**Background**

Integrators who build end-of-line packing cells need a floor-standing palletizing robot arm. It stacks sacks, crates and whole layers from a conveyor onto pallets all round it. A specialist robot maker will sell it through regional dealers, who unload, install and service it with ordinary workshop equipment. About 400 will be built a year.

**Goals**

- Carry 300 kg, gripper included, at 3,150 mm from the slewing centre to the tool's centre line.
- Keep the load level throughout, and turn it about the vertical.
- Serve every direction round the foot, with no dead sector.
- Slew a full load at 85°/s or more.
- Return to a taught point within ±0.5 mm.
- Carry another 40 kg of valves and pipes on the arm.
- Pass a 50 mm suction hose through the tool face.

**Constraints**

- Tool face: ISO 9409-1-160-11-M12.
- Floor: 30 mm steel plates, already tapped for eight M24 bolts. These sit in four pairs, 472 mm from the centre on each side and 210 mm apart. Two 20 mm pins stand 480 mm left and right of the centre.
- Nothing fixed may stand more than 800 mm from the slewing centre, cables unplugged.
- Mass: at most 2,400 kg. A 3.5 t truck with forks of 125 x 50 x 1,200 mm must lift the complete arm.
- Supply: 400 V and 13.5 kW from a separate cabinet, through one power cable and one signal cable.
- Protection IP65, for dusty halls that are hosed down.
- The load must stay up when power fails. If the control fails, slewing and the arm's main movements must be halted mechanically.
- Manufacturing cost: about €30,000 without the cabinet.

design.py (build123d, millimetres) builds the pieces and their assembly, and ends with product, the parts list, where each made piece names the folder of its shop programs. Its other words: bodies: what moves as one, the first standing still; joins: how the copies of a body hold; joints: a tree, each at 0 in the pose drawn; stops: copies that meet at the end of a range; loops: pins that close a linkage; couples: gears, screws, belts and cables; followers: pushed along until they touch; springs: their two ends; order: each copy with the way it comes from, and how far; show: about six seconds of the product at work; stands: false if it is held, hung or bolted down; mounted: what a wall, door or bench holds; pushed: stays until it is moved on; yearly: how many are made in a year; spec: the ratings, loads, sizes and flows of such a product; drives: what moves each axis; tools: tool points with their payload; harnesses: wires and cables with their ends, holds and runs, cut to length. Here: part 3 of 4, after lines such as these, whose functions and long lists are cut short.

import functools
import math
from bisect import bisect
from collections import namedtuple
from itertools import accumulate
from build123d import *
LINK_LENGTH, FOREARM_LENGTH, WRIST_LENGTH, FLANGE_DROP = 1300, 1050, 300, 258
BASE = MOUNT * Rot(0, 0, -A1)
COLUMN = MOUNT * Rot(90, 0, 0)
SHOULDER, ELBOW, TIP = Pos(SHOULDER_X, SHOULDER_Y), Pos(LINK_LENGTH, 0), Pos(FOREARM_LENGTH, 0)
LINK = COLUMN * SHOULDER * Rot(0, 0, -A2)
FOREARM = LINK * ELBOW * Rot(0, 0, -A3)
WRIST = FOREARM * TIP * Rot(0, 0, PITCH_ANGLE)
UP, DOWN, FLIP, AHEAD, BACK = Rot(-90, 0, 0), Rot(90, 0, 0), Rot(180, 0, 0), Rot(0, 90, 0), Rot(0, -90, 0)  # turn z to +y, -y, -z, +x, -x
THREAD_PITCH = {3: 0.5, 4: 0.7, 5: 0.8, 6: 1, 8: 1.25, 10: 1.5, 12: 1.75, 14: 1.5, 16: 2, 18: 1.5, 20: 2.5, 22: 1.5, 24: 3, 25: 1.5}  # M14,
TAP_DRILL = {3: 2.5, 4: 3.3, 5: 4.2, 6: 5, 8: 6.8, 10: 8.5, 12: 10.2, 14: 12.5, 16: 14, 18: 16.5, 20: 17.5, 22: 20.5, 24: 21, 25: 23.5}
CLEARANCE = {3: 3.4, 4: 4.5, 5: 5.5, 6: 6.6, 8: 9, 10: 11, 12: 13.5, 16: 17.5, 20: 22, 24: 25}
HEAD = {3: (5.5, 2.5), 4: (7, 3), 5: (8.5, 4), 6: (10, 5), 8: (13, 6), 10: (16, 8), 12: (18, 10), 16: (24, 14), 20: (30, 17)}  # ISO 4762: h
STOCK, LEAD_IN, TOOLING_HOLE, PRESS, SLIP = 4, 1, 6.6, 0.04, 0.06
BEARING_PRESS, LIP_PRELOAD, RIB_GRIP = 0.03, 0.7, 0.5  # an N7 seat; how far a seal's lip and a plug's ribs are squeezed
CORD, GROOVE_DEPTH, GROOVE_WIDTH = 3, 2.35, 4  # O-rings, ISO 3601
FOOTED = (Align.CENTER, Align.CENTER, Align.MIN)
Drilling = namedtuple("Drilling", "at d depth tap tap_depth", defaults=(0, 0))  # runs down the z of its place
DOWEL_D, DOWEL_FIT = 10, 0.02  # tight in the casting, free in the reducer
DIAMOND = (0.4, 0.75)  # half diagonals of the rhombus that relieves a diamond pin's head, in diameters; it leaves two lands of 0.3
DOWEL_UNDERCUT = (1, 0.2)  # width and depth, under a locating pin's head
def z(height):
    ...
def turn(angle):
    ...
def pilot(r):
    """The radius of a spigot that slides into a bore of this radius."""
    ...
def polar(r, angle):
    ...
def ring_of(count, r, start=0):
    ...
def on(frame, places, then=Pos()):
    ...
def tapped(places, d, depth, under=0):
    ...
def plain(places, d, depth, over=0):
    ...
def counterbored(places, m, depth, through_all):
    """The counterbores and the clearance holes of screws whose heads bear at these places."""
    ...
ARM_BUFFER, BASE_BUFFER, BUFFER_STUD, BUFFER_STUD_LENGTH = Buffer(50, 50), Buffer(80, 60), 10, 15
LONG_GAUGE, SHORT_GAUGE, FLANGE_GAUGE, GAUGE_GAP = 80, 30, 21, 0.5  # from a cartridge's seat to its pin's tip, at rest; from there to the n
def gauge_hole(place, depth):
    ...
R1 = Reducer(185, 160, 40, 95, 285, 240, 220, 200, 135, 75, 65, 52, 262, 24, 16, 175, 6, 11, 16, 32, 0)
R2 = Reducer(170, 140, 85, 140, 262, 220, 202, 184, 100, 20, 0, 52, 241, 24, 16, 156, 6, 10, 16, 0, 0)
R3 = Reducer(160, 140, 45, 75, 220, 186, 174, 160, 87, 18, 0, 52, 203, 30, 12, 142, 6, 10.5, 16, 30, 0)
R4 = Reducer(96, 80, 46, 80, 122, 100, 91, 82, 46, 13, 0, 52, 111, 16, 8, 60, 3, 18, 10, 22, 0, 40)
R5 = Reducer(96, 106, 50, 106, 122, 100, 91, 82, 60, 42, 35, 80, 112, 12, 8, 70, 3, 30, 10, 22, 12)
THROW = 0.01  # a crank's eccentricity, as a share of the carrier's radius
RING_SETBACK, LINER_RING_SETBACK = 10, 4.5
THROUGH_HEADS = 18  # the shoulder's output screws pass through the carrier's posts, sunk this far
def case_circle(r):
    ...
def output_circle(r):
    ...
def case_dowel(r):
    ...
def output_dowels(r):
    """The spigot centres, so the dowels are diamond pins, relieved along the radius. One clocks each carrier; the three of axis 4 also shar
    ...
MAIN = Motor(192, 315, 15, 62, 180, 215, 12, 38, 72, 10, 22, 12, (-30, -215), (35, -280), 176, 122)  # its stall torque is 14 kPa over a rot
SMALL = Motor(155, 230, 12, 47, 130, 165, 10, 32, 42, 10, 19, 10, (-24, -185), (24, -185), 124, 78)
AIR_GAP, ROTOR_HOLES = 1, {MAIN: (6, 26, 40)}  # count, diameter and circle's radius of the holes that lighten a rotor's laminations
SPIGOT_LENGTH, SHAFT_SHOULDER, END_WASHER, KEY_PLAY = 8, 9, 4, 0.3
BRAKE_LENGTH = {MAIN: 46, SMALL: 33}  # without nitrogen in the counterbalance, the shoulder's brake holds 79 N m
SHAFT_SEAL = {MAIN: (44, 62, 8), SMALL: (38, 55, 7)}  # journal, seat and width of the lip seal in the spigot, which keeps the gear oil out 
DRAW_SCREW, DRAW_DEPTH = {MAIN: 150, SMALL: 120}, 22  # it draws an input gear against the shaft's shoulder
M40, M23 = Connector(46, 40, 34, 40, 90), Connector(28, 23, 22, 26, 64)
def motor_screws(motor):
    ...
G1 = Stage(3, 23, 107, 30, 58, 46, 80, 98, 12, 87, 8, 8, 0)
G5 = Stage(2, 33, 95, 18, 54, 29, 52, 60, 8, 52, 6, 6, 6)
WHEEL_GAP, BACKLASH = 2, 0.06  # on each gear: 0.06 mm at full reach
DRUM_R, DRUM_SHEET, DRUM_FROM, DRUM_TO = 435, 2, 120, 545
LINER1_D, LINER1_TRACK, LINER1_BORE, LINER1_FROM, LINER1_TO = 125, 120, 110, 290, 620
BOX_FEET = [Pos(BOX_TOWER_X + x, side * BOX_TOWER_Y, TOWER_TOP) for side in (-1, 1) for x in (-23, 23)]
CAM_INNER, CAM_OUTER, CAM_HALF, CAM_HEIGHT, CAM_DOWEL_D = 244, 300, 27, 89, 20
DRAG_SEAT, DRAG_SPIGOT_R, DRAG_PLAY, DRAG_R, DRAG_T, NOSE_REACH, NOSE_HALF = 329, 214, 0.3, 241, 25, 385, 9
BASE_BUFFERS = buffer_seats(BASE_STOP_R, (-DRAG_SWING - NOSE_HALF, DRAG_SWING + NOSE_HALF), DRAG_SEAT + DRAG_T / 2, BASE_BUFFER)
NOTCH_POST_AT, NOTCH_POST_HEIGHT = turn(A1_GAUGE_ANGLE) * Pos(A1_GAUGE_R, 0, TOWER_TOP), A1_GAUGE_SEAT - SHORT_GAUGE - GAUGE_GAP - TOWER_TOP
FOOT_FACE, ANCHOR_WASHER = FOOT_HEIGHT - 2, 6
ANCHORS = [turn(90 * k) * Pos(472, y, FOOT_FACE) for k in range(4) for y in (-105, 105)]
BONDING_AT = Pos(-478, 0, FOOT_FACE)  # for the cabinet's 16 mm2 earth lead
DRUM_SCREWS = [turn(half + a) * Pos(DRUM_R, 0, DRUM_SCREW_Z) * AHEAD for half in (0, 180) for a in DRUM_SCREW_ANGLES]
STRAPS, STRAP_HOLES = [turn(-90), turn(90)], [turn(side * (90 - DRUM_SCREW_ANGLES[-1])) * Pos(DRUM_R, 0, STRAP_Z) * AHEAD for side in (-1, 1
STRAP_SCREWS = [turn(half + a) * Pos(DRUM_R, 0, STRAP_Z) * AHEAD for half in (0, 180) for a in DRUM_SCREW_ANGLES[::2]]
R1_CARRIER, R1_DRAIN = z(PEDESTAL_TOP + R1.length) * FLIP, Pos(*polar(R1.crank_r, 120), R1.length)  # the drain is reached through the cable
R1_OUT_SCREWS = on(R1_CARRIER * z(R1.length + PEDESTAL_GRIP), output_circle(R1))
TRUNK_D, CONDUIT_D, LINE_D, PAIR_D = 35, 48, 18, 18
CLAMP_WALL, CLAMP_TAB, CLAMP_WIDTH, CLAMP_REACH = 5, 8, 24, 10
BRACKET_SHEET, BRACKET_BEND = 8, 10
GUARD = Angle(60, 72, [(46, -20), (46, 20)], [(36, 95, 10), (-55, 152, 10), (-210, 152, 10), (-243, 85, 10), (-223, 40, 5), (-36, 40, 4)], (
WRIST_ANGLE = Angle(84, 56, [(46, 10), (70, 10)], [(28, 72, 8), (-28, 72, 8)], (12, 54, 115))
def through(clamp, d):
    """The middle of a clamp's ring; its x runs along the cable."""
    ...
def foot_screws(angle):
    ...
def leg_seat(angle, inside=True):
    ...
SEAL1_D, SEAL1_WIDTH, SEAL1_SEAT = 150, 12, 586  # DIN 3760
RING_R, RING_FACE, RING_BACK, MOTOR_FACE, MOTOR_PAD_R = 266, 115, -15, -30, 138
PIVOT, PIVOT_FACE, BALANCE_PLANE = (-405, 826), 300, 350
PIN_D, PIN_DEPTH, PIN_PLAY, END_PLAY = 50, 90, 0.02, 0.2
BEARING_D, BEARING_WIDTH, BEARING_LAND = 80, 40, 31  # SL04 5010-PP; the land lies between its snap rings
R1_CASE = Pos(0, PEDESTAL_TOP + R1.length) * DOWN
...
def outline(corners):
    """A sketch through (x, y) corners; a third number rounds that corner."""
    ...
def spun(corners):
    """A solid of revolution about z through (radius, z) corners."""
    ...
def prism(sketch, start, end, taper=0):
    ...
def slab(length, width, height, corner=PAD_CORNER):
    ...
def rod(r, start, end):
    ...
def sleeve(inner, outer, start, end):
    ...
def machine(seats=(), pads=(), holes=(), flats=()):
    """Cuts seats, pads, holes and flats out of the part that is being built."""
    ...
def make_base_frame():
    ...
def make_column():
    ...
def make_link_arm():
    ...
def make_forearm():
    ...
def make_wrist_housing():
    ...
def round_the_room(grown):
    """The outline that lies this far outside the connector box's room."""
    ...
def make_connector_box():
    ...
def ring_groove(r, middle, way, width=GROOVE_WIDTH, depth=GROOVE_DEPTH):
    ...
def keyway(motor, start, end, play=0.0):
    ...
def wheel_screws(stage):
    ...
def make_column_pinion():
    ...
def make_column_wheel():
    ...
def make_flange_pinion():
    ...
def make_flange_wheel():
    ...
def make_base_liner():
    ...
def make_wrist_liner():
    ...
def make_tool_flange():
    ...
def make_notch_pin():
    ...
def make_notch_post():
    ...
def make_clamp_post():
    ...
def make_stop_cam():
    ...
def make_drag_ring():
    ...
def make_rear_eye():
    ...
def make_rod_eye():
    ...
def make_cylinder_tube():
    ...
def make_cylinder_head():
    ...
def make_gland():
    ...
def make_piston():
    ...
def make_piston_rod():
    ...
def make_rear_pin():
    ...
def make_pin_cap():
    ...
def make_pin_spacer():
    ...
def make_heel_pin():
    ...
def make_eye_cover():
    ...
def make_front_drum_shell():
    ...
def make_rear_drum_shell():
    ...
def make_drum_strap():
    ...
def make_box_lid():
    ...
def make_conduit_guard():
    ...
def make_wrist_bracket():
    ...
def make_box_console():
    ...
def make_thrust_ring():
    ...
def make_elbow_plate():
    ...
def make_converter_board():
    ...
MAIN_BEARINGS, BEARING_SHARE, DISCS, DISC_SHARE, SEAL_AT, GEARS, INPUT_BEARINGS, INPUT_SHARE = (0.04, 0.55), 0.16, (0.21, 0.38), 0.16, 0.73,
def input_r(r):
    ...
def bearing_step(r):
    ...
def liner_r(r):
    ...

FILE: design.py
def post(r, grown=0.0):
    inner, outer = input_r(r) + 0.15 * r.carrier_r, 0.95 * r.carrier_r
    corners = [polar(inner, -22), polar(outer, -30), polar(outer, -10), polar(outer, 10), polar(outer, 30), polar(inner, 22)]
    with BuildSketch() as sketch:
        add(outline([(*corner, 0.04 * r.carrier_r) for corner in corners]))
        if grown:
            offset(amount=grown)
    return sketch.sketch


def dowel_sockets(places, d=DOWEL_D):
    return plain([place * FLIP for place in places], d + DOWEL_FIT, d + 1)


def case_holes(r):
    places, dowel = on(z(r.flange_to), case_circle(r)), dowel_sockets([case_dowel(r)])
    if r is R2:
        return tapped(on(z(r.flange_from), case_circle(r), FLIP), r.case_m, 34) + dowel
    extra = {R1: dowel_sockets(on(z(r.flange_to) * turn(180), CAM_DOWELS), CAM_DOWEL_D), R5: [*plain(places, 21, r.sunk), gauge_hole(A5_GAUGE, FLANGE_GAUGE + 1)]}
    return plain(places, CLEARANCE[r.case_m], r.flange_to - r.flange_from) + dowel + extra.get(r, [])


def carrier_holes(r):
    if r.out_depth:
        return tapped(on(z(r.length), output_circle(r)), r.out_m, r.out_depth) + tapped([R1_DRAIN], 18, 15) * (r is R1)
    return sum(counterbored(on(z(THROUGH_HEADS), output_circle(r), FLIP), r.out_m, THROUGH_HEADS, r.length), [])


def make_reducer_case(r):
    spigot = pilot(r.body_r)
    front = [(r.body_r, r.flange_to), (r.body_r, r.case_length, 3)] if r.case_length > r.flange_to else []
    mouth = [(TOOL_R + 1, r.case_length), (TOOL_R + 1, r.length - 6), (r.bore_r, r.length - 6)] if r.sunk else [(r.bore_r, r.case_length)]
    with BuildPart() as case:
        revolve(Plane.XZ * outline([(r.bore_r, 0), *shaft_step(spigot, 0, r.flange_from, 1, 0), *shaft_step(r.flange_r, r.flange_from, r.flange_to, 1.5, 1.5), *front, *mouth]), Axis.Z)
        add(ring_groove(spigot, r.flange_from - RING_SETBACK, -1), mode=Mode.SUBTRACT)
        pin = rod(1.35 * r.bore_r / r.pins, (MAIN_BEARINGS[0] + BEARING_SHARE) * r.length, MAIN_BEARINGS[1] * r.length)
        add([place * pin for place in ring_of(r.pins, r.bore_r, 180 / r.pins)])
        machine(holes=case_holes(r))
    return case.part


def make_reducer_carrier(r):
    size, journal, bore = r.length, r.carrier_r - 3, input_r(r) + bearing_step(r)
    rear, front = (at * size for at in MAIN_BEARINGS)
    width, end_r = BEARING_SHARE * size, liner_r(r) + 0.1 if r.hollow_r else 0
    with BuildPart() as carrier:
        revolve(Plane.XZ * outline([(bore, 0), (r.carrier_r, 0), (r.carrier_r, rear - 0.05), (journal, rear - 0.05), (journal, rear + width), (bore, rear + width)]), Axis.Z)
        add([turn(60 + 120 * k) * prism(post(r), rear + width, front) for k in range(3)])
        revolve(Plane.XZ * outline([(bore, front), (journal, front), (journal, front + width + 0.05), *shaft_step(pilot(r.carrier_r), front + width + 0.05, size, 0, 1),
                                    *[(end_r + 1, size)] * bool(end_r), (end_r, size - bool(end_r)), (end_r, GEARS[1] * size + 0.5), (bore, GEARS[1] * size + 0.5)]), Axis.Z)
        for place in ring_of(3, r.crank_r):
            add([place * rod(0.085 * r.carrier_r, 3, GEARS[0] * size), place * rod(r.crank_r - r.sun_r + 0.5, GEARS[0] * size, GEARS[1] * size + 0.5)], mode=Mode.SUBTRACT)
        if r.hollow_r:
            add(ring_groove(end_r, size - LINER_RING_SETBACK, 1), mode=Mode.SUBTRACT)
        if not r.out_depth:  # oil that follows the through screws stops at this ring
            add(ring_groove(pilot(r.carrier_r), size - RING_SETBACK, -1), mode=Mode.SUBTRACT)
        machine(holes=carrier_holes(r) + dowel_sockets(output_dowels(r)))
    return carrier.part


def make_reducer_disc(r):
    throw, lobes = THROW * r.carrier_r, r.pins - 1
    mean = r.bore_r * (1 - 1.35 / r.pins) - 2 * throw - 0.4  # the lobes stand clear of the pins
    with BuildPart() as disc:
        with BuildSketch():
            with BuildLine():
                for k in range(2 * lobes):
                    ThreePointArc(*(polar(mean + throw * (-1) ** k * (share == 0.5), (k + share) * 180 / lobes) for share in (0, 0.5, 1)))
            make_face()
            Circle(input_r(r) + throw + 3, mode=Mode.SUBTRACT)
            with PolarLocations(r.crank_r, 3):
                Circle(0.16 * r.carrier_r, mode=Mode.SUBTRACT)
            add([turn(60 + 120 * k) * post(r, 2 * throw) for k in range(3)], mode=Mode.SUBTRACT)
        extrude(amount=DISC_SHARE * r.length)
    return disc.part


def disc_places(r):
    return [Pos(way * THROW * r.carrier_r, 0, at * r.length) for way, at in zip((1, -1), DISCS)]


def crank_places(r):
    return [Pos(*polar(r.crank_r, 120 * k)) for k in range(3)]


def make_reducer_crank(r):
    with BuildPart() as crank:
        add(rod(0.085 * r.carrier_r, 3, GEARS[1] * r.length))
        add([place * rod(0.16 * r.carrier_r, 0, DISC_SHARE * r.length) for place in disc_places(r)])
        add(rod(r.crank_r - r.sun_r - 0.5, *(at * r.length for at in GEARS)))
    return crank.part


def input_shaft(r):
    """The outside of a hollow reducer's centre gear from its rear bearing to its sun gear."""
    journal, size = input_r(r) - 0.05, r.length
    low, high = (INPUT_BEARINGS[0] + INPUT_SHARE) * size + 0.05, INPUT_BEARINGS[1] * size - 0.05
    return [(journal, low), (journal + 2, low), (journal + 2, high), (journal, high), (journal, GEARS[0] * size - 1), (r.sun_r, GEARS[0] * size - 1), (r.sun_r, GEARS[1] * size - 0.5),
            (r.hollow_r, GEARS[1] * size - 0.5)]


def draw_screw_seat(motor):
    return motor.shaft_length - DRAW_DEPTH + DRAW_SCREW[motor]


def make_input_gear(r, motor, reach):
    """It has no bearings of its own: the motor's shaft carries it, and its sun centres itself between the three cranks' gears."""
    start, floor, seat = SHAFT_SHOULDER - reach, motor.shaft_length + 2 - reach, draw_screw_seat(motor) - reach
    hole, recess, sun_from, sun_to = CLEARANCE[motor.end_m] / 2, HEAD[motor.end_m][0] / 2 + 0.5, GEARS[0] * r.length - 1, GEARS[1] * r.length - 0.5
    with BuildPart() as gear:
        revolve(Plane.XZ * outline([(hole, floor), *bore_step(motor.shaft / 2, start, floor, 1, 0)[::-1], (input_r(r), start), (input_r(r), sun_from), (r.sun_r, sun_from),
                                    (r.sun_r, sun_to), (recess, sun_to), (recess, seat), (hole, seat)]), Axis.Z)
        add(keyway(motor, start - 1, floor, KEY_PLAY), mode=Mode.SUBTRACT)
    return gear.part


def wheel_seat(stage):
    return z(-WHEEL_GAP - stage.flange_t) * FLIP


def hub_holes(stage):
    return [Drilling(place, TAP_DRILL[stage.m], stage.flange_t + 1, stage.m, stage.flange_t) for place in on(wheel_seat(stage), ring_of(stage.count, stage.circle))]


def make_centre_gear(r, stage):
    seat = -WHEEL_GAP - stage.flange_t
    with BuildPart() as gear:
        revolve(Plane.XZ * outline([(r.hollow_r, seat - 10), *shaft_step(pilot(r.sun_r), seat - 10, seat, 1, 0), (stage.flange_r, seat), (stage.flange_r, -WHEEL_GAP),
                                    (input_r(r) - 0.05, -WHEEL_GAP), *input_shaft(r)]), Axis.Z)
        machine(holes=hub_holes(stage))
    return gear.part


def make_main_bearing(r):
    return sleeve(r.carrier_r - 2.95, r.bore_r, 0, BEARING_SHARE * r.length)


def make_input_bearing(r):
    return sleeve(input_r(r), input_r(r) + bearing_step(r), 0, INPUT_SHARE * r.length)


def make_lip_seal(shaft, housing, width):
    inner, outer = shaft / 2, housing / 2
    return spun([(outer, 0), (outer, width), (inner + 1.5, width), (inner - LIP_PRELOAD, 4), (inner - LIP_PRELOAD, 1.5), (inner + 2, 1), (inner + 3.5, width - 2), (outer - 2, width - 2), (outer - 2, 0)])


def make_reducer_seal(r):
    return make_lip_seal(2 * r.carrier_r, 2 * r.bore_r, round(0.08 * r.length))


def stations(r, shares):
    return [z(share * r.length) for share in shares]


# ================================================================ bought: servomotors
def bearing_stations(motor):
    return [z(-24), z(-0.69 * motor.length)]


def make_motor_case(motor):
    size, seat, room, pocket = motor.length, motor.stator_d / 2, 0.4 * motor.square, motor.shaft / 2 + 22
    with BuildPart() as case:
        with BuildSketch():
            RectangleRounded(motor.square, motor.square, 0.08 * motor.square)
        extrude(amount=-motor.flange)
        with BuildSketch(Plane.XY.offset(-motor.flange)) as frame:
            Rectangle(motor.square, motor.square)
            with GridLocations(2 * motor.notch + 60, 2 * motor.notch + 60, 2, 2):
                RectangleRounded(60, 60, 12, mode=Mode.SUBTRACT)
            fillet([v for v in frame.vertices() if max(abs(v.X), abs(v.Y)) > motor.square / 2 - 1], 10)
        extrude(amount=motor.flange + 6 - size)
        fillet(case.edges().group_by(Axis.Z)[0], 8)
        add(rod(26, -size, 10 - size))
        add(spun([(0, 0), *shaft_step(pilot(motor.spigot / 2), 0, SPIGOT_LENGTH, 0, 0.5), (0, SPIGOT_LENGTH)]))
        add(ring_groove(pilot(motor.spigot / 2), SPIGOT_LENGTH / 2, -1), mode=Mode.SUBTRACT)
        with BuildSketch(Plane.XY.offset(-0.6 * size), Plane.XY.offset(-0.16 * size)):  # the seams of the end shields
            Rectangle(motor.square + 2, motor.square + 2)
            Rectangle(motor.square - 3, motor.square - 3, mode=Mode.SUBTRACT)
        extrude(amount=2, mode=Mode.SUBTRACT)
        add(spun([(0, 9), (motor.shaft / 2 + 3.5, 9), (motor.shaft / 2 + 3.5, -6), (pocket, -6), (pocket, -24), (seat, -24), (seat, -0.6 * size), (pocket, -0.6 * size), (pocket, -0.69 * size),
                  (room, -0.69 * size), (room, -0.85 * size), (pocket, -0.85 * size), (pocket, -0.95 * size), (0, -0.95 * size)]), mode=Mode.SUBTRACT)
        machine(holes=plain(motor_screws(motor), CLEARANCE[motor.m], motor.flange + 1) + plain([z(SPIGOT_LENGTH)], *SHAFT_SEAL[motor][1:]))
    return case.part


def make_motor_stator(motor):
    with BuildPart() as stator:
        with BuildSketch(Plane.XY.offset(-34)):
            Circle(motor.stator_d / 2)
            Circle(motor.rotor_d / 2 + AIR_GAP, mode=Mode.SUBTRACT)
            with PolarLocations(motor.rotor_d / 2 + 0.06 * motor.square, 12):
                Rectangle(0.08 * motor.square, 0.06 * motor.square, mode=Mode.SUBTRACT)
        extrude(amount=44 - 0.6 * motor.length)
    return stator.part


def shaft_end_hole(motor):
    return tapped([z(motor.shaft_length)], motor.end_m, 28)


def make_motor_rotor(motor):
    journal, magnets, rear = motor.shaft / 2 + 2.95, motor.rotor_d / 2, 18.05 - 0.69 * motor.length
    with BuildPart() as rotor:
        revolve(Plane.XZ * outline([(0, -0.94 * motor.length), (journal, -0.94 * motor.length), (journal, rear), (journal + 5, rear), (journal + 5, 10 - 0.6 * motor.length),
                                    (magnets, 10 - 0.6 * motor.length), (magnets, -34), (journal + 5, -34), (journal + 5, -24.05), (journal, -24.05), (journal, SHAFT_SHOULDER),
                                    *shaft_step(motor.shaft / 2 - 0.01, SHAFT_SHOULDER, motor.shaft_length, 0, 1), (0, motor.shaft_length)]), Axis.Z)
        add(keyway(motor, SHAFT_SHOULDER + 5, motor.shaft_length - 3))
        if motor in ROTOR_HOLES:
            count, d, circle = ROTOR_HOLES[motor]
            add([place * rod(d / 2, -34, 10 - 0.6 * motor.length) for place in ring_of(count, circle)], mode=Mode.SUBTRACT)
        machine(holes=shaft_end_hole(motor))
    return rotor.part


def make_motor_bearing(motor):
    return sleeve(motor.shaft / 2 + 3, motor.shaft / 2 + 22, 0, 18)


def make_motor_brake(motor):
    inner, outer, top = motor.shaft / 2 + 3.5, 0.37 * motor.square, -0.69 * motor.length
    return spun([(inner + 8, top), (outer, top), (outer, top - 20), (outer - 10, top - 20), (outer - 10, top - 26), (outer, top - 26), (outer, top - BRAKE_LENGTH[motor]), (inner, top - BRAKE_LENGTH[motor]), (inner, top - 2)])


def make_motor_resolver(motor):
    return sleeve(motor.shaft / 2 + 3.5, motor.shaft / 2 + 22, -0.935 * motor.length, -0.86 * motor.length)


def socket_places(motor, swing):
    """The power and the resolver socket; at a swing of 180 they point to the flange."""
    return [Pos(motor.square / 2, *at) * AHEAD * turn(swing) for at in (motor.power_at, motor.signal_at)]


def plug_place(connector):
    return Pos(connector.reach, 0, connector.height) * AHEAD


def make_angle_socket(connector):
    r = connector.d / 2
    with BuildPart() as socket:
        Box(connector.d, connector.d, 4, align=FOOTED)
        Cylinder(r - 3, connector.height, align=FOOTED)
        add(plug_place(connector) * spun([(0, -connector.reach - r), (r - 1, -connector.reach - r, r / 2), (r - 1, 0), (connector.thread / 2, 0), (connector.thread / 2, 10), (0, 10)]))
    return socket.part


def make_plug(connector):
    r, length = connector.d / 2, connector.plug_length
    return spun([(0, 11), (connector.thread / 2, 11), (connector.thread / 2, 0), (r, 0), (r, 0.3 * length), (r - 2, 0.3 * length), (r - 2, 0.72 * length), (r - 1, 0.72 * length),
                 (r - 1, 0.88 * length), (0.6 * r, length), (0, length)])


# ================================================================ bought: small parts
@functools.cache
def make_screw(m, length):
    head, key = HEAD[m]
    with BuildPart() as screw:
        revolve(Plane.XZ * outline([(0, -length), *shaft_step(m / 2, -length, 0, 0.5, 0), *shaft_step(head / 2, 0, m, 0, m / 10), (0, m)]), Axis.Z)
        with BuildSketch(Plane.XY.offset(m)):
            RegularPolygon(key / 2, 6, major_radius=False)
        extrude(amount=-0.55 * m, mode=Mode.SUBTRACT)
    return screw.part


def hexagon(across, start, end):
    return prism(outline([polar(across / math.sqrt(3), 60 * k) for k in range(6)]), start, end)


def fitting(thread, thread_length, across, height, top=()):
    """A threaded stub under a hexagon, and a round body on it."""
    with BuildPart() as part:
        add([rod(thread / 2, -thread_length, 0), hexagon(across, 0, height)])
        if top:
            revolve(Plane.XZ * outline([(0, height), *top, (0, top[-1][1])]), Axis.Z)
    return part.part


def make_nut(m, across, height):
    with BuildPart() as nut:
        add(hexagon(across, 0, height))
        Hole(m / 2)
    return nut.part


def make_stud(m, length):
    return spun([(0, -length), *shaft_step(m / 2, -length, 0), (0, 0)])


def make_hexagon_bolt(m, length, across, height):
    with BuildPart() as bolt:
        add(fitting(m, length, across, height))
        revolve(Plane.XZ * outline([(0, -length), (across / 2 + 4, -length), (across / 2 + 4, height - 2.3), (across / 2 - 0.5, height), (0, height)]), Axis.Z, mode=Mode.INTERSECT)
    return bolt.part


def make_end_washer(motor):
    return sleeve(motor.end_m / 2 + 0.5, motor.shaft / 2 + 4, 0, END_WASHER)


def ring_in(bore):
    """The inside diameter, as stretched into its groove, of the O-ring that seals in this bore."""
    return bore - 5.5


def make_o_ring(bore):
    with BuildPart() as ring:
        Torus((bore + CORD) / 2, CORD / 2)
    return ring.part


def make_oil_plug():
    with BuildPart() as plug:
        add(rod(9, -12, 0))
        add(hexagon(8, -6, 1), mode=Mode.SUBTRACT)
    return plug.part


def make_cup_seal(inner_d):
    """A U-ring; its lips face along +z."""
    inner, outer = inner_d / 2, inner_d / 2 + CUP_SECTION
    side = [(-0.1, 0), (-0.1, CUP_HEIGHT / 2), (LIP_PRELOAD, CUP_HEIGHT - 1), (-1, CUP_HEIGHT)]
    return spun([*((outer + lip, height) for lip, height in side), (inner + CUP_SECTION / 2, CUP_HEIGHT / 2), *((inner - lip, height) for lip, height in side[::-1])])


def make_lid_gasket():
    path = round_the_room(GASKET_AT).face().outer_wire()
    with BuildPart() as gasket:
        with BuildSketch(Plane(path @ 0, z_dir=path % 0)):
            Circle(CORD / 2)
        sweep(path=path)
    return gasket.part


def make_ribbed_plug(d, length, bore=0):
    """A flanged rubber plug or grommet with three ribs."""
    r, pitch = d / 2, length / 3
    ribs = [corner for k in (3, 2, 1) for corner in ((r - 1, -k * pitch), (r + RIB_GRIP, (0.8 - k) * pitch), (r - 1, (0.8 - k) * pitch))]
    inside = [(bore / 2, 3, 2), (bore / 2, -length, 2)] if bore else [(0, 3), (0, 0), (r - 5, 0), (r - 5, -length)]
    return spun([*inside, *ribs, (r - 1, 0), (r + 4, 0), (r + 3, 3)])


def make_accumulator():
    r = VESSEL_D / 2
    return fitting(22, 16, 41, 18, [(18, 18), (18, 24), (r, 24, 60), (r, VESSEL_LENGTH, 66), (14, VESSEL_LENGTH), (14, VESSEL_LENGTH + 8, 2)])


def make_bellows():
    length, folds, big, small = PIN_TO_PIN - ROD_EYE_LENGTH - HEAD_FROM - HEAD_LENGTH - 6, 9, GLAND_R, ROD_D / 2
    pitch = (length - 44) / folds
    zigzag = [(small + 2 if k % 2 else big + (small + 12 - big) * k / (2 * folds), 30 + k * pitch / 2) for k in range(2 * folds)]
    inside = [(big, 0), *zigzag, (small, length - CUFF - 1), (small, length - CUFF)]
    with BuildPart() as bellows:
        add(spun([*inside, *((r + BELLOWS_WALL, height) for r, height in inside[::-1])]))
        machine(holes=[BELLOWS_VENT])
    return bellows.part


def make_band_clamp(seat_r, width):
    with BuildPart() as clamp:
        add(sleeve(seat_r + BELLOWS_WALL - RIB_GRIP, seat_r + BELLOWS_WALL + 0.3, 0, width))
        with Locations((0, -seat_r - BELLOWS_WALL - 5)):
            Box(22, 10, width, align=FOOTED)
    return clamp.part


def both_sides(half):
    return [*half, *((r, BEARING_WIDTH - height) for r, height in half[::-1])]


def make_pivot_bearing_outer():
    r, groove = BEARING_D / 2, (BEARING_WIDTH - BEARING_LAND) / 2 + 0.2
    outside = both_sides([(r, 0), (r, groove - 1.8), (SNAP_GROOVE / 2, groove - 1.8), (SNAP_GROOVE / 2, groove), (r, groove)])
    return spun([*outside, *both_sides([(33.5, 0), (33.5, 6), (36.5, 6)])[::-1]])


def make_pivot_bearing_inner():
    return spun(both_sides([(PIN_D / 2, 0), (31, 0), (31, 6.05), (36.45, 6.05)]))


def barrel_rollers(play=0.0):
    half = REAR_BEARING_WIDTH / 2 - 3 - play
    with BuildPart() as rollers:
        Sphere(RACEWAY_R - play)
        add(sleeve(PIN_D / 2 + 1, RACEWAY_R + 1, -half, half), mode=Mode.INTERSECT)
    return rollers.part


def make_rear_bearing_outer():
    with BuildPart() as ring:
        add(sleeve(REAR_BEARING_FACE / 2 + 0.5, REAR_BEARING_D / 2, -REAR_BEARING_WIDTH / 2, REAR_BEARING_WIDTH / 2))
        add(barrel_rollers(), mode=Mode.SUBTRACT)
    return ring.part


def make_rear_bearing_inner():
    with BuildPart() as ring:
        add(sleeve(PIN_D / 2, REAR_BEARING_FACE / 2, -REAR_BEARING_WIDTH / 2, REAR_BEARING_WIDTH / 2))
        add(barrel_rollers(RUNNING))
    return ring.part


def make_snap_ring():
    with BuildPart() as ring:
        add(sleeve(SNAP_GROOVE / 2, SNAP_GROOVE / 2 + 3.25, 0, 1.5))
        Box(BEARING_D, 6, 4, align=(Align.MIN, Align.CENTER, Align.CENTER), mode=Mode.SUBTRACT)
    return ring.part


def make_buffer(buffer):
    r, stud = buffer.d / 2, BUFFER_STUD / 2
    return spun([(0, -BUFFER_STUD_LENGTH), (stud, -BUFFER_STUD_LENGTH), (stud, 0), (r, 0), (r, 4), (r - 1, 4), (r - 2, buffer.length, 5), (0, buffer.length)])


def make_cartridge(reach):
    with BuildPart() as cartridge:
        add(fitting(8, 12, 17, 7, [(10, 7), (10, 22, 3)]))
        add(spun([(0, -reach), (2, 3 - reach), (2, 6 - reach), (3.3, 6 - reach), (3.3, -12), (0, -12)]))
    return cartridge.part


def make_dowel(d):
    """A locating pin: a shank that is oversize for its press fit, a grinding undercut, and a round head."""
    shank, (width, depth) = d - DOWEL_FIT + PRESS, DOWEL_UNDERCUT
    return spun([(0, 0), *shaft_step(shank / 2, 0, d - width, d / 10, 0), (d / 2 - depth, d - width), (d / 2 - depth, d), *shaft_step(d / 2, d, 2 * d, 0, d / 10), (0, 2 * d)])

def make_diamond_pin(d):
    """A locating pin whose head is relieved along x: it locates along y only."""
    across, along = (share * d for share in DIAMOND)
    with BuildPart() as pin:
        add(make_dowel(d))
        with BuildSketch(Plane.XY.offset(d)):
            Circle(d)
            Polygon((across, 0), (0, along), (-across, 0), (0, -along), align=None, mode=Mode.SUBTRACT)
        extrude(amount=d, mode=Mode.SUBTRACT)
    return pin.part


def make_set_screw(m, length):
    with BuildPart() as screw:
        add(make_stud(m, length))
        add(hexagon(m / 2, -0.4 * m, 1), mode=Mode.SUBTRACT)
    return screw.part


def make_earth_bar():
    with BuildPart() as bar:
        Box(*EARTH_BAR, align=FOOTED)
        ways = [Pos((k - (EARTH_WAYS - 1) / 2) * EARTH_PITCH, 0, EARTH_BAR[2]) for k in range(EARTH_WAYS)]
        add([place * rod(3.5, 0, 4) for place in ways])
        machine(holes=[*plain(EARTH_BAR_SCREWS, CLEARANCE[6], EARTH_BAR[2] + 1), *plain(on(Pos(0, -EARTH_BAR[1] / 2, -EARTH_BAR[2] / 2), ways, DOWN), 7, EARTH_BAR[1] - 2)])
    return bar.part


def make_edge_trim():
    inner = DRUM_R - DRUM_SHEET
    profile = outline([(inner - 1.5, -8), (inner + 0.2, -8), (inner, 0), (DRUM_R, 0), (DRUM_R - 0.2, -22), (DRUM_R + 2, -22, 1), (DRUM_R + 2, 2, 1.5), (inner - 1.5, 2, 1.5)])
    with BuildPart() as trim:
        revolve(turn(DRUM_GAP / 2 - 90) * (Plane.XZ * profile), Axis.Z, 180 - DRUM_GAP)
    return trim.part


def make_clamp(d):
    middle = through(Pos(), d).position
    with BuildPart() as clamp:
        with BuildSketch(Plane.YZ):
            Polygon((-12, 0), (middle.Y, 0), (middle.Y, CLAMP_TAB), (-12, CLAMP_TAB), align=None)
            with Locations((middle.Y, middle.Z)):
                Circle(d / 2 + CLAMP_WALL - 0.5)
                Circle(d / 2, mode=Mode.SUBTRACT)
        extrude(amount=CLAMP_WIDTH / 2, both=True)
        machine(holes=plain([z(CLAMP_TAB)], CLEARANCE[8], CLAMP_TAB + 1))
    return clamp.part


def make_cable_gland():
    with BuildPart() as gland:
        add(fitting(63, 22, 68, 22, [(31, 22), (31, 34, 8)]))
        Hole(TRUNK_D / 2)
    return gland.part


def make_motor_socket():
    with BuildPart() as socket:
        Box(44, 142, 5, align=FOOTED)
        Box(43, 118, 26, align=FOOTED)
        add(slab(34, 110, -18, 3))
        with Locations((0, 0, 14)):
            Box(36, 111, 14, align=FOOTED, mode=Mode.SUBTRACT)
        machine(holes=plain(MOTOR_SOCKET_SCREWS, CLEARANCE[4], 6))
    return socket.part


# ================================================================ places in the assembly
CASE1, CASE2, CASE3, CASE4, CASE5 = COLUMN * R1_CASE, COLUMN * R2_CASE, FOREARM * R3_CASE, WRIST * R4_CASE, WRIST * R5_AT
CARRIER1, CARRIER2, CARRIER3, CARRIER4, CARRIER5 = BASE * R1_CARRIER, LINK * R2_CARRIER, LINK * R3_CARRIER, FOREARM * R4_CARRIER, WRIST * R5_AT
MAIN_MOTORS, WRIST_MOTORS = [COLUMN * MOTOR1, COLUMN * MOTOR2, FOREARM * MOTOR3], [WRIST * MOTOR4, WRIST * MOTOR5]
INPUT1, INPUT2, INPUT4, INPUT5 = CASE1 * turn(-90), MAIN_MOTORS[1] * z(R2_REAR - MOTOR_FACE), WRIST_MOTORS[0] * z(R4_REAR - WRIST_MOTOR_FACE), CASE5 * turn(-90)
ROTOR1, ROTOR5 = MAIN_MOTORS[0], WRIST_MOTORS[1] * turn(90)
MOTORS = list(zip(MAIN_MOTORS + WRIST_MOTORS, [MAIN] * 3 + [SMALL] * 2, (-90, 90, 90, 135, 180)))  # place, size, swing of the sockets
POWER_SOCKETS, SIGNAL_SOCKETS = ([place * socket_places(motor, swing)[k] for place, motor, swing in MOTORS] for k in (0, 1))
POWER_SIZES = [M40] * 3 + [M23] * 2
POWER_PLUGS = [socket * plug_place(size) for socket, size in zip(POWER_SOCKETS, POWER_SIZES)]
SIGNAL_PLUGS = [socket * plug_place(M23) for socket in SIGNAL_SOCKETS]
AT_BOX, AT_HEAD, AT_GLAND = BASE * BOX, along_cylinder(HEAD_FROM), along_cylinder(HEAD_FROM + HEAD_LENGTH)
HEEL_BEARING = BALANCE * Pos(PIN_TO_PIN, 0, -BEARING_WIDTH / 2)
FLANGE = CARRIER5 * z(R5.length)
ARM_BUFFERS = [*on(COLUMN, SHOULDER_BUFFERS, AHEAD), *on(FOREARM, ELBOW_BUFFERS, AHEAD)]
LONG_GAUGES, SHORT_GAUGES = [COLUMN * SHOULDER * A2_GAUGE, FOREARM * A3_GAUGE], [COLUMN * A1_GAUGE, FOREARM * TIP * A4_GAUGE]
NOTCHES = {"Link arm-1": on(LINK, LINK_NOTCHES), "Wrist housing-1": [WRIST * WRIST_NOTCH], "Tool flange-1": [FLANGE * TOOL_NOTCH]}
OIL_PLUGS = [*on(COLUMN, COLUMN_PLUGS), CARRIER1 * R1_DRAIN, *on(FOREARM, FOREARM_PLUGS), *on(WRIST, WRIST_PLUGS)]
ARM_EARTH = LINK * LINK_EARTH
BRACKET_SCREWS = [*on(COLUMN * GUARD_AT, foot_screws(GUARD)), *on(FOREARM, ELBOW_PLATE_SCREWS), *on(WRIST * WRIST_ANGLE_AT, foot_screws(WRIST_ANGLE))]
Clamp = namedtuple("Clamp", "at d body screw", defaults=("Clamp screw",))
CLAMPS = {
    "Trunk clamp-1": Clamp(COLUMN * TRUNK_CLAMP, TRUNK_D, "column"),
    "Pair clamp-1": Clamp(COLUMN * DECK_CLAMP, PAIR_D, "column"),
    "Line clamp-1": Clamp(FOREARM * FOREARM_CLAMPS[0], LINE_D, "forearm"),
    "Line clamp-2": Clamp(FOREARM * FOREARM_CLAMPS[1], LINE_D, "forearm"),
    "Line clamp-3": Clamp(WRIST * WRIST_ANGLE_AT * leg_seat(WRIST_ANGLE, False), LINE_D, "wrist", "Plate screw"),
    "Line clamp-4": Clamp(WRIST * WRIST_CLAMP, LINE_D, "wrist"),
    "Conduit clamp-1": Clamp(COLUMN * GUARD_AT * leg_seat(GUARD), CONDUIT_D, "column", "Plate screw"),
    "Conduit clamp-2": Clamp(LINK * LINK_CLAMPS[0], CONDUIT_D, "link arm"),
    "Conduit clamp-3": Clamp(LINK * LINK_CLAMPS[1], CONDUIT_D, "link arm"),
    "Conduit clamp-4": Clamp(FOREARM * ELBOW_PLATE_AT * ELBOW_PLATE_CLAMP, CONDUIT_D, "forearm", "Plate screw"),
    "Conduit clamp-5": Clamp(COLUMN * POST_AT * z(POST_HEIGHT), CONDUIT_D, "column", "Post screw"),
}


def copies_at(places, piece):
    return [place * piece for place in places]


if __name__ == "__main__":
    assembly = Compound(children=[
        # --- base
        BASE * make_base_frame(),  # Base frame-1
        *copies_at(on(BASE, ANCHORS), sleeve(12.5, 28, 0, ANCHOR_WASHER)),  # Anchor washer
        *copies_at(on(BASE, ANCHORS, z(ANCHOR_WASHER)), make_hexagon_bolt(24, 70, 36, 15)),  # Anchor bolt
        BASE * z(LINER1_FROM) * make_base_liner(),  # Base liner-1
        BASE * make_front_drum_shell(),  # Front drum shell-1
        BASE * turn(180) * make_rear_drum_shell(),  # Rear drum shell-1
        *copies_at(on(BASE * z(DRUM_TO), [turn(0), turn(180)]), make_edge_trim()),  # Edge trim
        *copies_at(on(BASE, DRUM_SCREWS), make_screw(6, 12)),  # Drum screw
        *copies_at(on(BASE, STRAPS), make_drum_strap()),  # Drum strap
        *copies_at(on(BASE, STRAP_SCREWS), make_screw(6, 8)),  # Strap screw
        BASE * BONDING_AT * sleeve(4.2, 7.5, 0, LOCK_WASHER),  # Bonding lock washer-1
        BASE * BONDING_AT * z(LOCK_WASHER) * make_screw(8, 12),  # Bonding screw-1
        BASE * CONSOLE_AT * make_box_console(),  # Box console-1
        *copies_at(on(BASE, BOX_FEET, z(BRACKET_SHEET)), make_screw(10, 25)),  # Console screw
        AT_BOX * make_connector_box(),  # Connector box-1
        *copies_at(on(AT_BOX, BOX_SCREWS), make_screw(8, 25)),  # Box screw
        AT_BOX * z(BOX_HEIGHT - GROOVE_DEPTH / 2) * make_lid_gasket(),  # Lid gasket-1
        AT_BOX * z(BOX_HEIGHT) * make_box_lid(),  # Box lid-1
        *copies_at(on(AT_BOX, LID_SCREWS), make_screw(5, 16)),  # Lid screw
        AT_BOX * BOARD_AT * z(BOSS_TOP) * make_converter_board(),  # Converter board-1
        *copies_at(on(AT_BOX, BOARD_BOSSES, z(BOARD_T)), make_screw(3, 8)),  # Board screw
        AT_BOX * GLAND_AT * make_cable_gland(),  # Cable gland-1
        AT_BOX * GLAND_AT * z(-BOX_FACE_WALL) * FLIP * make_nut(63, 70, 7),  # Gland nut-1
        AT_BOX * MOTOR_SOCKET_AT * make_motor_socket(),  # Motor socket-1
        *copies_at(on(AT_BOX * MOTOR_SOCKET_AT, MOTOR_SOCKET_SCREWS), make_screw(4, 12)),  # Socket screw
        AT_BOX * DATA_SOCKET_AT * fitting(25, 15, 32, 5, [(11.5, 5), (11.5, 24)]),  # Data socket-1
        AT_BOX * EARTH_AT * make_earth_bar(),  # Earth bar-1
        *copies_at(on(AT_BOX * EARTH_AT, EARTH_BAR_SCREWS), make_screw(6, 25)),  # Earth bar screw
        ARM_EARTH * sleeve(3.2, 5.5, 0, LOCK_WASHER),  # Earth lock washer-1
        ARM_EARTH * z(LOCK_WASHER + RING_LUG) * make_screw(6, 10),  # Earth screw-1

        # --- links
        COLUMN * make_column(),  # Column-1
        LINK * make_link_arm(),  # Link arm-1
        FOREARM * make_forearm(),  # Forearm-1
        WRIST * make_wrist_housing(),  # Wrist housing-1
        FLANGE * make_tool_flange(),  # Tool flange-1
        FLANGE * z(FLANGE_T - TOOL_PILOT_DEPTH) * FLIP * make_wrist_liner(),  # Wrist liner-1
        COLUMN * Pos(0, SEAL1_SEAT) * UP * make_lip_seal(LINER1_TRACK, SEAL1_D, SEAL1_WIDTH),  # Base liner seal-1
        WRIST * Pos(WRIST_LENGTH, WRIST_TOP - SEAL5_WIDTH) * UP * make_lip_seal(LINER5_TRACK, SEAL5_D, SEAL5_WIDTH),  # Wrist liner seal-1

        # --- gearing of axis 1
        CASE1 * make_reducer_case(R1),  # A1 reducer case-1
        CARRIER1 * make_reducer_carrier(R1),  # A1 reducer carrier-1
        *copies_at(on(CARRIER1, disc_places(R1)), make_reducer_disc(R1)),  # A1 reducer disc
        *copies_at(on(CARRIER1, crank_places(R1)), make_reducer_crank(R1)),  # A1 reducer crank
        *copies_at(on(CASE1, stations(R1, MAIN_BEARINGS)), make_main_bearing(R1)),  # A1 main bearing
        CASE1 * z(SEAL_AT * R1.length) * make_reducer_seal(R1),  # A1 reducer seal-1
        INPUT1 * make_centre_gear(R1, G1),  # A1 input gear-1
        *copies_at(on(CARRIER1, stations(R1, INPUT_BEARINGS)), make_input_bearing(R1)),  # A1 input bearing
        CASE1 * z(R1.flange_from - RING_SETBACK) * make_o_ring(ring_in(2 * R1.body_r)),  # A1 case O-ring-1
        CASE1 * case_dowel(R1) * z(-DOWEL_D) * make_diamond_pin(DOWEL_D),  # A1 case dowel-1
        *copies_at(on(CARRIER1, output_dowels(R1), z(-DOWEL_D)), make_diamond_pin(DOWEL_D)),  # A1 output dowel
        *copies_at(on(COLUMN, R1_CASE_SCREWS), make_screw(16, 80)),  # A1 case screw
        *copies_at(on(BASE, R1_OUT_SCREWS), make_screw(16, 70)),  # A1 output screw
        CARRIER1 * z(R1.length - LINER_RING_SETBACK) * make_o_ring(LINER1_D - 0.5),  # A1 liner O-ring-1
        INPUT1 * wheel_seat(G1) * make_column_wheel(),  # Column wheel-1
        *copies_at(on(INPUT1 * wheel_seat(G1), wheel_screws(G1)), make_screw(8, 40)),  # Column wheel screw
        ROTOR1 * make_column_pinion(),  # Column pinion-1
        ROTOR1 * z(MAIN.shaft_length + 1) * make_end_washer(MAIN),  # Column pinion washer-1
        ROTOR1 * z(MAIN.shaft_length + 1 + END_WASHER) * make_screw(12, 30),  # Column pinion screw-1

        # --- gearing of axis 2
        CASE2 * make_reducer_case(R2),  # A2 reducer case-1
        CARRIER2 * make_reducer_carrier(R2),  # A2 reducer carrier-1
        *copies_at(on(CARRIER2, disc_places(R2)), make_reducer_disc(R2)),  # A2 reducer disc
        *copies_at(on(CARRIER2, crank_places(R2)), make_reducer_crank(R2)),  # A2 reducer crank
        *copies_at(on(CASE2, stations(R2, MAIN_BEARINGS)), make_main_bearing(R2)),  # A2 main bearing
        CASE2 * z(SEAL_AT * R2.length) * make_reducer_seal(R2),  # A2 reducer seal-1
        INPUT2 * make_input_gear(R2, MAIN, R2_REAR - MOTOR_FACE),  # A2 input gear-1
        MAIN_MOTORS[1] * z(draw_screw_seat(MAIN)) * make_screw(MAIN.end_m, DRAW_SCREW[MAIN]),  # A2 draw screw-1
        CASE2 * z(R2.flange_from - RING_SETBACK) * make_o_ring(ring_in(2 * R2.body_r)),  # A2 case O-ring-1
        CASE2 * case_dowel(R2) * z(-DOWEL_D) * make_diamond_pin(DOWEL_D),  # A2 case dowel-1
        *copies_at(on(CARRIER2, output_dowels(R2), z(-DOWEL_D)), make_diamond_pin(DOWEL_D)),  # A2 output dowel
        *copies_at(on(COLUMN, R2_CASE_SCREWS), make_screw(16, 160)),  # A2 case screw
        CARRIER2 * z(R2.length - RING_SETBACK) * make_o_ring(ring_in(2 * R2.carrier_r)),  # A2 output O-ring-1
        *copies_at(on(LINK, R2_OUT_SCREWS), make_screw(16, 180)),  # A2 output screw

        # --- gearing of axis 3
        CASE3 * make_reducer_case(R3),  # A3 reducer case-1
        CARRIER3 * make_reducer_carrier(R3),  # A3 reducer carrier-1
        *copies_at(on(CARRIER3, disc_places(R3)), make_reducer_disc(R3)),  # A3 reducer disc
        *copies_at(on(CARRIER3, crank_places(R3)), make_reducer_crank(R3)),  # A3 reducer crank
        *copies_at(on(CASE3, stations(R3, MAIN_BEARINGS)), make_main_bearing(R3)),  # A3 main bearing
        CASE3 * z(SEAL_AT * R3.length) * make_reducer_seal(R3),  # A3 reducer seal-1
        CASE3 * make_input_gear(R3, MAIN, R3_REAR - MOTOR_FACE),  # A3 input gear-1
        MAIN_MOTORS[2] * z(draw_screw_seat(MAIN)) * make_screw(MAIN.end_m, DRAW_SCREW[MAIN]),  # A3 draw screw-1
        CASE3 * z(R3.flange_from - RING_SETBACK) * make_o_ring(ring_in(2 * R3.body_r)),  # A3 case O-ring-1
        CASE3 * case_dowel(R3) * z(-DOWEL_D) * make_diamond_pin(DOWEL_D),  # A3 case dowel-1
        *copies_at(on(CARRIER3, output_dowels(R3), z(-DOWEL_D)), make_diamond_pin(DOWEL_D)),  # A3 output dowel
        *copies_at(on(FOREARM, R3_CASE_SCREWS), make_screw(12, 60)),  # A3 case screw
        *copies_at(on(LINK, R3_OUT_SCREWS), make_screw(16, 90)),  # A3 output screw

        # --- gearing of axis 4
        CASE4 * make_reducer_case(R4),  # A4 reducer case-1
        CARRIER4 * make_reducer_carrier(R4),  # A4 reducer carrier-1
        *copies_at(on(CARRIER4, disc_places(R4)), make_reducer_disc(R4)),  # A4 reducer disc
        *copies_at(on(CARRIER4, crank_places(R4)), make_reducer_crank(R4)),  # A4 reducer crank
        *copies_at(on(CASE4, stations(R4, MAIN_BEARINGS)), make_main_bearing(R4)),  # A4 main bearing
        CASE4 * z(SEAL_AT * R4.length) * make_reducer_seal(R4),  # A4 reducer seal-1
        INPUT4 * make_input_gear(R4, SMALL, R4_REAR - WRIST_MOTOR_FACE),  # A4 input gear-1
        WRIST_MOTORS[0] * z(draw_screw_seat(SMALL)) * make_screw(SMALL.end_m, DRAW_SCREW[SMALL]),  # A4 draw screw-1
        CASE4 * z(R4.flange_from - RING_SETBACK) * make_o_ring(ring_in(2 * R4.body_r)),  # A4 case O-ring-1
        CASE4 * case_dowel(R4) * z(-DOWEL_D) * make_diamond_pin(DOWEL_D),  # A4 case dowel-1
        *copies_at(on(CARRIER4, output_dowels(R4), z(-DOWEL_D)), make_diamond_pin(DOWEL_D)),  # A4 output dowel
        *copies_at(on(WRIST, R4_CASE_SCREWS), make_screw(8, 55)),  # A4 case screw
        FOREARM * TIP * z(POCKET_FLOOR) * make_thrust_ring(),  # Thrust ring-1
        *copies_at(on(FOREARM, R4_OUT_SCREWS, z(THRUST_RING_T)), make_screw(10, 50)),  # A4 output screw

        # --- gearing of axis 5
        CASE5 * make_reducer_case(R5),  # A5 reducer case-1
        CARRIER5 * make_reducer_carrier(R5),  # A5 reducer carrier-1
        *copies_at(on(CARRIER5, disc_places(R5)), make_reducer_disc(R5)),  # A5 reducer disc
        *copies_at(on(CARRIER5, crank_places(R5)), make_reducer_crank(R5)),  # A5 reducer crank
        *copies_at(on(CASE5, stations(R5, MAIN_BEARINGS)), make_main_bearing(R5)),  # A5 main bearing
        CASE5 * z(SEAL_AT * R5.length) * make_reducer_seal(R5),  # A5 reducer seal-1
        INPUT5 * make_centre_gear(R5, G5),  # A5 input gear-1
        *copies_at(on(CARRIER5, stations(R5, INPUT_BEARINGS)), make_input_bearing(R5)),  # A5 input bearing
        CASE5 * z(R5.flange_from - RING_SETBACK) * make_o_ring(ring_in(2 * R5.body_r)),  # A5 case O-ring-1
        CASE5 * case_dowel(R5) * z(-DOWEL_D) * make_diamond_pin(DOWEL_D),  # A5 case dowel-1
        *copies_at(on(CARRIER5, output_dowels(R5), z(-DOWEL_D)), make_diamond_pin(DOWEL_D)),  # A5 output dowel
        *copies_at(on(WRIST, R5_CASE_SCREWS), make_screw(8, 65)),  # A5 case screw
        *copies_at(on(WRIST, R5_OUT_SCREWS), make_screw(10, 30)),  # A5 output screw
        CARRIER5 * z(R5.length - LINER_RING_SETBACK) * make_o_ring(LINER5_D - 0.5),  # A5 liner O-ring-1
        INPUT5 * wheel_seat(G5) * make_flange_wheel(),  # Flange wheel-1
        *copies_at(on(INPUT5 * wheel_seat(G5), wheel_screws(G5)), make_screw(6, 20)),  # Flange wheel screw
        ROTOR5 * make_flange_pinion(),  # Flange pinion-1
        ROTOR5 * z(SMALL.shaft_length + 1) * make_end_washer(SMALL),  # Flange pinion washer-1
        ROTOR5 * z(SMALL.shaft_length + 1 + END_WASHER) * make_screw(10, 25),  # Flange pinion screw-1

        # --- motors
        *copies_at(MAIN_MOTORS, make_motor_case(MAIN)),  # Main motor case
        *copies_at(MAIN_MOTORS, make_motor_stator(MAIN)),  # Main motor stator
        *copies_at(MAIN_MOTORS, make_motor_rotor(MAIN)),  # Main motor rotor
        *copies_at(MAIN_MOTORS, make_motor_brake(MAIN)),  # Main motor brake
        *copies_at(MAIN_MOTORS, make_motor_resolver(MAIN)),  # Main motor resolver
        *copies_at([motor * at for motor in MAIN_MOTORS for at in bearing_stations(MAIN)], make_motor_bearing(MAIN)),  # Main motor bearing
        *copies_at([motor * z(SPIGOT_LENGTH) * FLIP for motor in MAIN_MOTORS], make_lip_seal(*SHAFT_SEAL[MAIN])),  # Main motor shaft seal
        *copies_at([motor * z(SPIGOT_LENGTH / 2) for motor in MAIN_MOTORS], make_o_ring(ring_in(MAIN.spigot))),  # Main motor O-ring
        *copies_at([motor * at for motor in MAIN_MOTORS for at in motor_screws(MAIN)], make_screw(MAIN.m, 35)),  # Main motor screw
        *copies_at(WRIST_MOTORS, make_motor_case(SMALL)),  # Wrist motor case
        *copies_at(WRIST_MOTORS, make_motor_stator(SMALL)),  # Wrist motor stator
        *copies_at([WRIST_MOTORS[0], ROTOR5], make_motor_rotor(SMALL)),  # Wrist motor rotor
        *copies_at(WRIST_MOTORS, make_motor_brake(SMALL)),  # Wrist motor brake
        *copies_at(WRIST_MOTORS, make_motor_resolver(SMALL)),  # Wrist motor resolver
        *copies_at([motor * at for motor in WRIST_MOTORS for at in bearing_stations(SMALL)], make_motor_bearing(SMALL)),  # Wrist motor bearing
        *copies_at([motor * z(SPIGOT_LENGTH) * FLIP for motor in WRIST_MOTORS], make_lip_seal(*SHAFT_SEAL[SMALL])),  # Wrist motor shaft seal
        *copies_at([motor * z(SPIGOT_LENGTH / 2) for motor in WRIST_MOTORS], make_o_ring(ring_in(SMALL.spigot))),  # Wrist motor O-ring
        *copies_at([motor * at for motor in WRIST_MOTORS for at in motor_screws(SMALL)], make_screw(SMALL.m, 30)),  # Wrist motor screw
        *copies_at(POWER_SOCKETS[:3], make_angle_socket(M40)),  # Main motor power socket
        *copies_at(SIGNAL_SOCKETS[:3], make_angle_socket(M23)),  # Main motor signal socket
        *copies_at(POWER_SOCKETS[3:], make_angle_socket(M23)),  # Wrist motor power socket
        *copies_at(SIGNAL_SOCKETS[3:], make_angle_socket(M23)),  # Wrist motor signal socket
        *copies_at(POWER_PLUGS[:3], make_plug(M40)),  # Main power plug
        *copies_at(POWER_PLUGS[3:], make_plug(M23)),  # Wrist power plug
        *copies_at(SIGNAL_PLUGS, make_plug(M23)),  # Resolver plug

        # --- counterbalance
        BALANCE * make_rear_eye(),  # Rear eye-1
        along_cylinder(TUBE_FROM) * make_cylinder_tube(),  # Cylinder tube-1
        AT_HEAD * make_cylinder_head(),  # Cylinder head-1
        AT_GLAND * make_gland(),  # Gland-1
        *copies_at(on(AT_GLAND * z(GLAND_T), GLAND_SCREWS), make_screw(8, 35)),  # Gland screw
        AT_GLAND * z(GLAND.grooves[0].middle) * make_o_ring(ring_in(TUBE_BORE)),  # Gland O-ring-1
        AT_GLAND * z(GLAND.grooves[1].middle + CUP_GROOVE[0] / 2) * FLIP * make_cup_seal(ROD_D),  # Rod seal-1
        along_cylinder(PISTON_FROM) * make_piston(),  # Piston-1
        along_cylinder(PISTON_FROM + PISTON.grooves[0].middle - CUP_GROOVE[0] / 2) * make_cup_seal(TUBE_BORE - 2 * CUP_SECTION),  # Piston seal-1
        along_cylinder(PISTON_FROM + PISTON.grooves[1].middle) * make_o_ring(ROD_D - 0.5),  # Piston O-ring-1
        along_cylinder(PISTON_FROM + PISTON_COUNTERBORE) * FLIP * make_screw(20, 50),  # Piston screw-1
        along_cylinder(ROD_FROM) * make_piston_rod(),  # Piston rod-1
        along_cylinder(ROD_FROM + ROD_LENGTH + 30) * make_stud(20, 60),  # Rod stud-1
        BALANCE * Pos(PIN_TO_PIN, 0) * turn(180) * make_rod_eye(),  # Rod eye-1
        AT_GLAND * z(2) * make_bellows(),  # Bellows-1
        along_cylinder(ROD_FROM + ROD_LENGTH - 4) * sleeve(ROD_D / 2, ROD_D / 2 + BELLOWS_WALL, -CUFF, 0),  # Bellows cuff-1
        AT_GLAND * z(4) * make_band_clamp(GLAND_R, 12),  # Band clamp-1
        along_cylinder(ROD_FROM + ROD_LENGTH - 15) * make_band_clamp(ROD_D / 2, 9),  # Rod clamp-1
        BALANCE * BREATHER_AT * fitting(10, 8, 13, 4, [(5.5, 4), (4.5, 12)]),  # Breather-1
        *copies_at(on(AT_HEAD, VESSEL_PORTS), sleeve(11.25, 14, 0, PORT_SEAL)),  # Accumulator seal
        *copies_at(on(AT_HEAD, VESSEL_PORTS, z(PORT_SEAL)), make_accumulator()),  # Accumulator

        *copies_at(on(AT_HEAD, SIDE_PORTS), sleeve(7.1, 9.35, 0, PORT_SEAL)),  # Port seal
        AT_HEAD * SIDE_PORTS[0] * z(PORT_SEAL) * fitting(14, 12, 19, 10, [(31, 10, 3), (31, 40, 2), (27, 40), (27, 38)]),  # Pressure gauge-1
        AT_HEAD * SIDE_PORTS[1] * z(PORT_SEAL) * fitting(14, 12, 19, 12, [(7, 12), (7, 20), (10, 20), (10, 38, 2)]),  # Filling valve-1
        AT_HEAD * SIDE_PORTS[2] * z(PORT_SEAL) * fitting(14, 12, 27, 20, [(12, 20), (12, 44, 3)]),  # Safety valve-1
        *copies_at(on(AT_HEAD, END_PORTS), make_oil_plug()),  # Passage plug
        BALANCE * make_rear_bearing_outer(),  # Rear bearing outer ring-1
        BALANCE * make_rear_bearing_inner(),  # Rear bearing inner ring-1
        HEEL_BEARING * make_pivot_bearing_outer(),  # Pivot bearing outer ring-1
        HEEL_BEARING * make_pivot_bearing_inner(),  # Pivot bearing inner ring-1
        *copies_at(on(BALANCE * Pos(PIN_TO_PIN, 0), [Pos(), FLIP], z(BEARING_LAND / 2)), make_snap_ring()),  # Snap ring
        BALANCE * z(EYE_WIDTH / 2) * make_eye_cover(),  # Eye cover-1
        *copies_at(on(BALANCE * z(EYE_WIDTH / 2 + COVER_T - 5), COVER_SCREWS), make_screw(5, 12)),  # Eye cover screw
        COLUMN * Pos(*PIVOT, PIVOT_FACE) * make_pin_spacer(),  # Pin spacer-1
        COLUMN * Pos(*PIVOT, PIVOT_FACE) * make_rear_pin(),  # Rear pin-1
        COLUMN * PIN_LOCK * z(PIN_R - PIN_LOCK_GROOVE[1] + 25) * make_set_screw(12, 25),  # Pin lock screw-1
        COLUMN * Pos(*PIVOT, PIVOT_FACE + REAR_PIN_END) * make_pin_cap(),  # Pin cap-1
        COLUMN * Pos(*PIVOT, PIVOT_FACE + REAR_PIN_END + PIN_CAP_GRIP) * make_screw(16, 35),  # Pin cap screw-1
        LINK * Pos(*HEEL, CAP_SEAT) * make_heel_pin(),  # Heel pin-1
        *copies_at(on(LINK, CAP_SCREWS), make_screw(8, 20)),  # Heel pin screw

        # --- stops, zeroing, plugs and cable holders
        *copies_at(ARM_BUFFERS, make_buffer(ARM_BUFFER)),  # Arm buffer
        *copies_at(on(BASE, BASE_BUFFERS, AHEAD), make_buffer(BASE_BUFFER)),  # Base buffer
        BASE * z(DRAG_SEAT) * make_drag_ring(),  # Drag ring-1
        COLUMN * CAM_AT * make_stop_cam(),  # Stop cam-1
        COLUMN * CAM_AT * CAM_DOWELS[0] * z(-CAM_DOWEL_D) * make_dowel(CAM_DOWEL_D),  # Stop cam dowel-1
        COLUMN * CAM_AT * CAM_DOWELS[1] * z(-CAM_DOWEL_D) * make_diamond_pin(CAM_DOWEL_D),  # Stop cam diamond pin-1
        *copies_at(on(COLUMN * CAM_AT, CAM_SCREWS), make_screw(16, 180)),  # Stop cam screw
        *copies_at(LONG_GAUGES, make_cartridge(LONG_GAUGE)),  # Long cartridge
        *copies_at(SHORT_GAUGES, make_cartridge(SHORT_GAUGE)),  # Short cartridge
        CASE5 * A5_GAUGE * make_cartridge(FLANGE_GAUGE),  # Flange cartridge-1
        *copies_at(sum(NOTCHES.values(), []), make_notch_pin()),  # Notch pin
        BASE * NOTCH_POST_AT * make_notch_post(),  # Notch post-1
        FOREARM * CABLE_WAY * make_ribbed_plug(CABLE_WAY_D, 9, CABLE_WAY_D - 10),  # Edge grommet-1
        FOREARM * CORE_CAPS[0] * make_ribbed_plug(CORE_CAP_D, 18, PAIR_D),  # Cable grommet-1
        FOREARM * CORE_CAPS[1] * make_ribbed_plug(CORE_CAP_D, 18),  # Core cap-1
        *copies_at(OIL_PLUGS, make_oil_plug()),  # Oil plug
        COLUMN * GUARD_AT * make_conduit_guard(),  # Conduit guard-1
        COLUMN * POST_AT * make_clamp_post(),  # Clamp post-1
        FOREARM * ELBOW_PLATE_AT * make_elbow_plate(),  # Elbow plate-1
        WRIST * WRIST_ANGLE_AT * make_wrist_bracket(),  # Wrist bracket-1
        *copies_at(BRACKET_SCREWS, make_screw(8, 20)),  # Bracket screw
        *copies_at([c.at for name, c in CLAMPS.items() if name.startswith("Trunk")], make_clamp(TRUNK_D)),  # Trunk clamp
        *copies_at([c.at for name, c in CLAMPS.items() if name.startswith("Pair")], make_clamp(PAIR_D)),  # Pair clamp
        *copies_at([c.at for name, c in CLAMPS.items() if name.startswith("Conduit")], make_clamp(CONDUIT_D)),  # Conduit clamp
        *copies_at([c.at for name, c in CLAMPS.items() if name.startswith("Line")], make_clamp(LINE_D)),  # Line clamp
        *copies_at([c.at * z(CLAMP_TAB) for c in CLAMPS.values() if c.screw == "Clamp screw"], make_screw(8, 20)),  # Clamp screw
        *copies_at([c.at * z(CLAMP_TAB) for c in CLAMPS.values() if c.screw == "Plate screw"], make_screw(8, 16)),  # Plate screw
        *copies_at([c.at * z(CLAMP_TAB) for c in CLAMPS.values() if c.screw == "Post screw"], make_screw(8, 60)),  # Post screw
    ])


# ================================================================ the product
def spot(place):
    return [round(v, 3) for v in place.position]


def heading(place, axis=(0, 0, 1)):
    return [round(v, 6) for v in (place * Pos(*axis)).position - place.position]


def each(name, last, first=1):
    return [f"{name}-{k}" for k in range(first, last + 1)]


def threads_of(holes):
    return [{"male": False, "d": h.tap, "pitch": THREAD_PITCH[h.tap], "from": spot(h.at), "to": spot(h.at * z(-h.tap_depth))} for h in holes if h.tap]


def thread(d, pitch, length, male=True, at=Pos()):
    return [{"male": male, "d": d, "pitch": pitch, "from": spot(at), "to": spot(at * z(length))}]


def bought(name, grams, finish="steel", material="steel", threads=()):
    return {"bought": name, "grams": grams, "finish": finish, "material": material, **({"threads": threads} if threads else {})}


ORANGE, BLACK, GRAPHITE = "#f47216 paint", "#1c1d1e paint", "#2c2f33 paint"
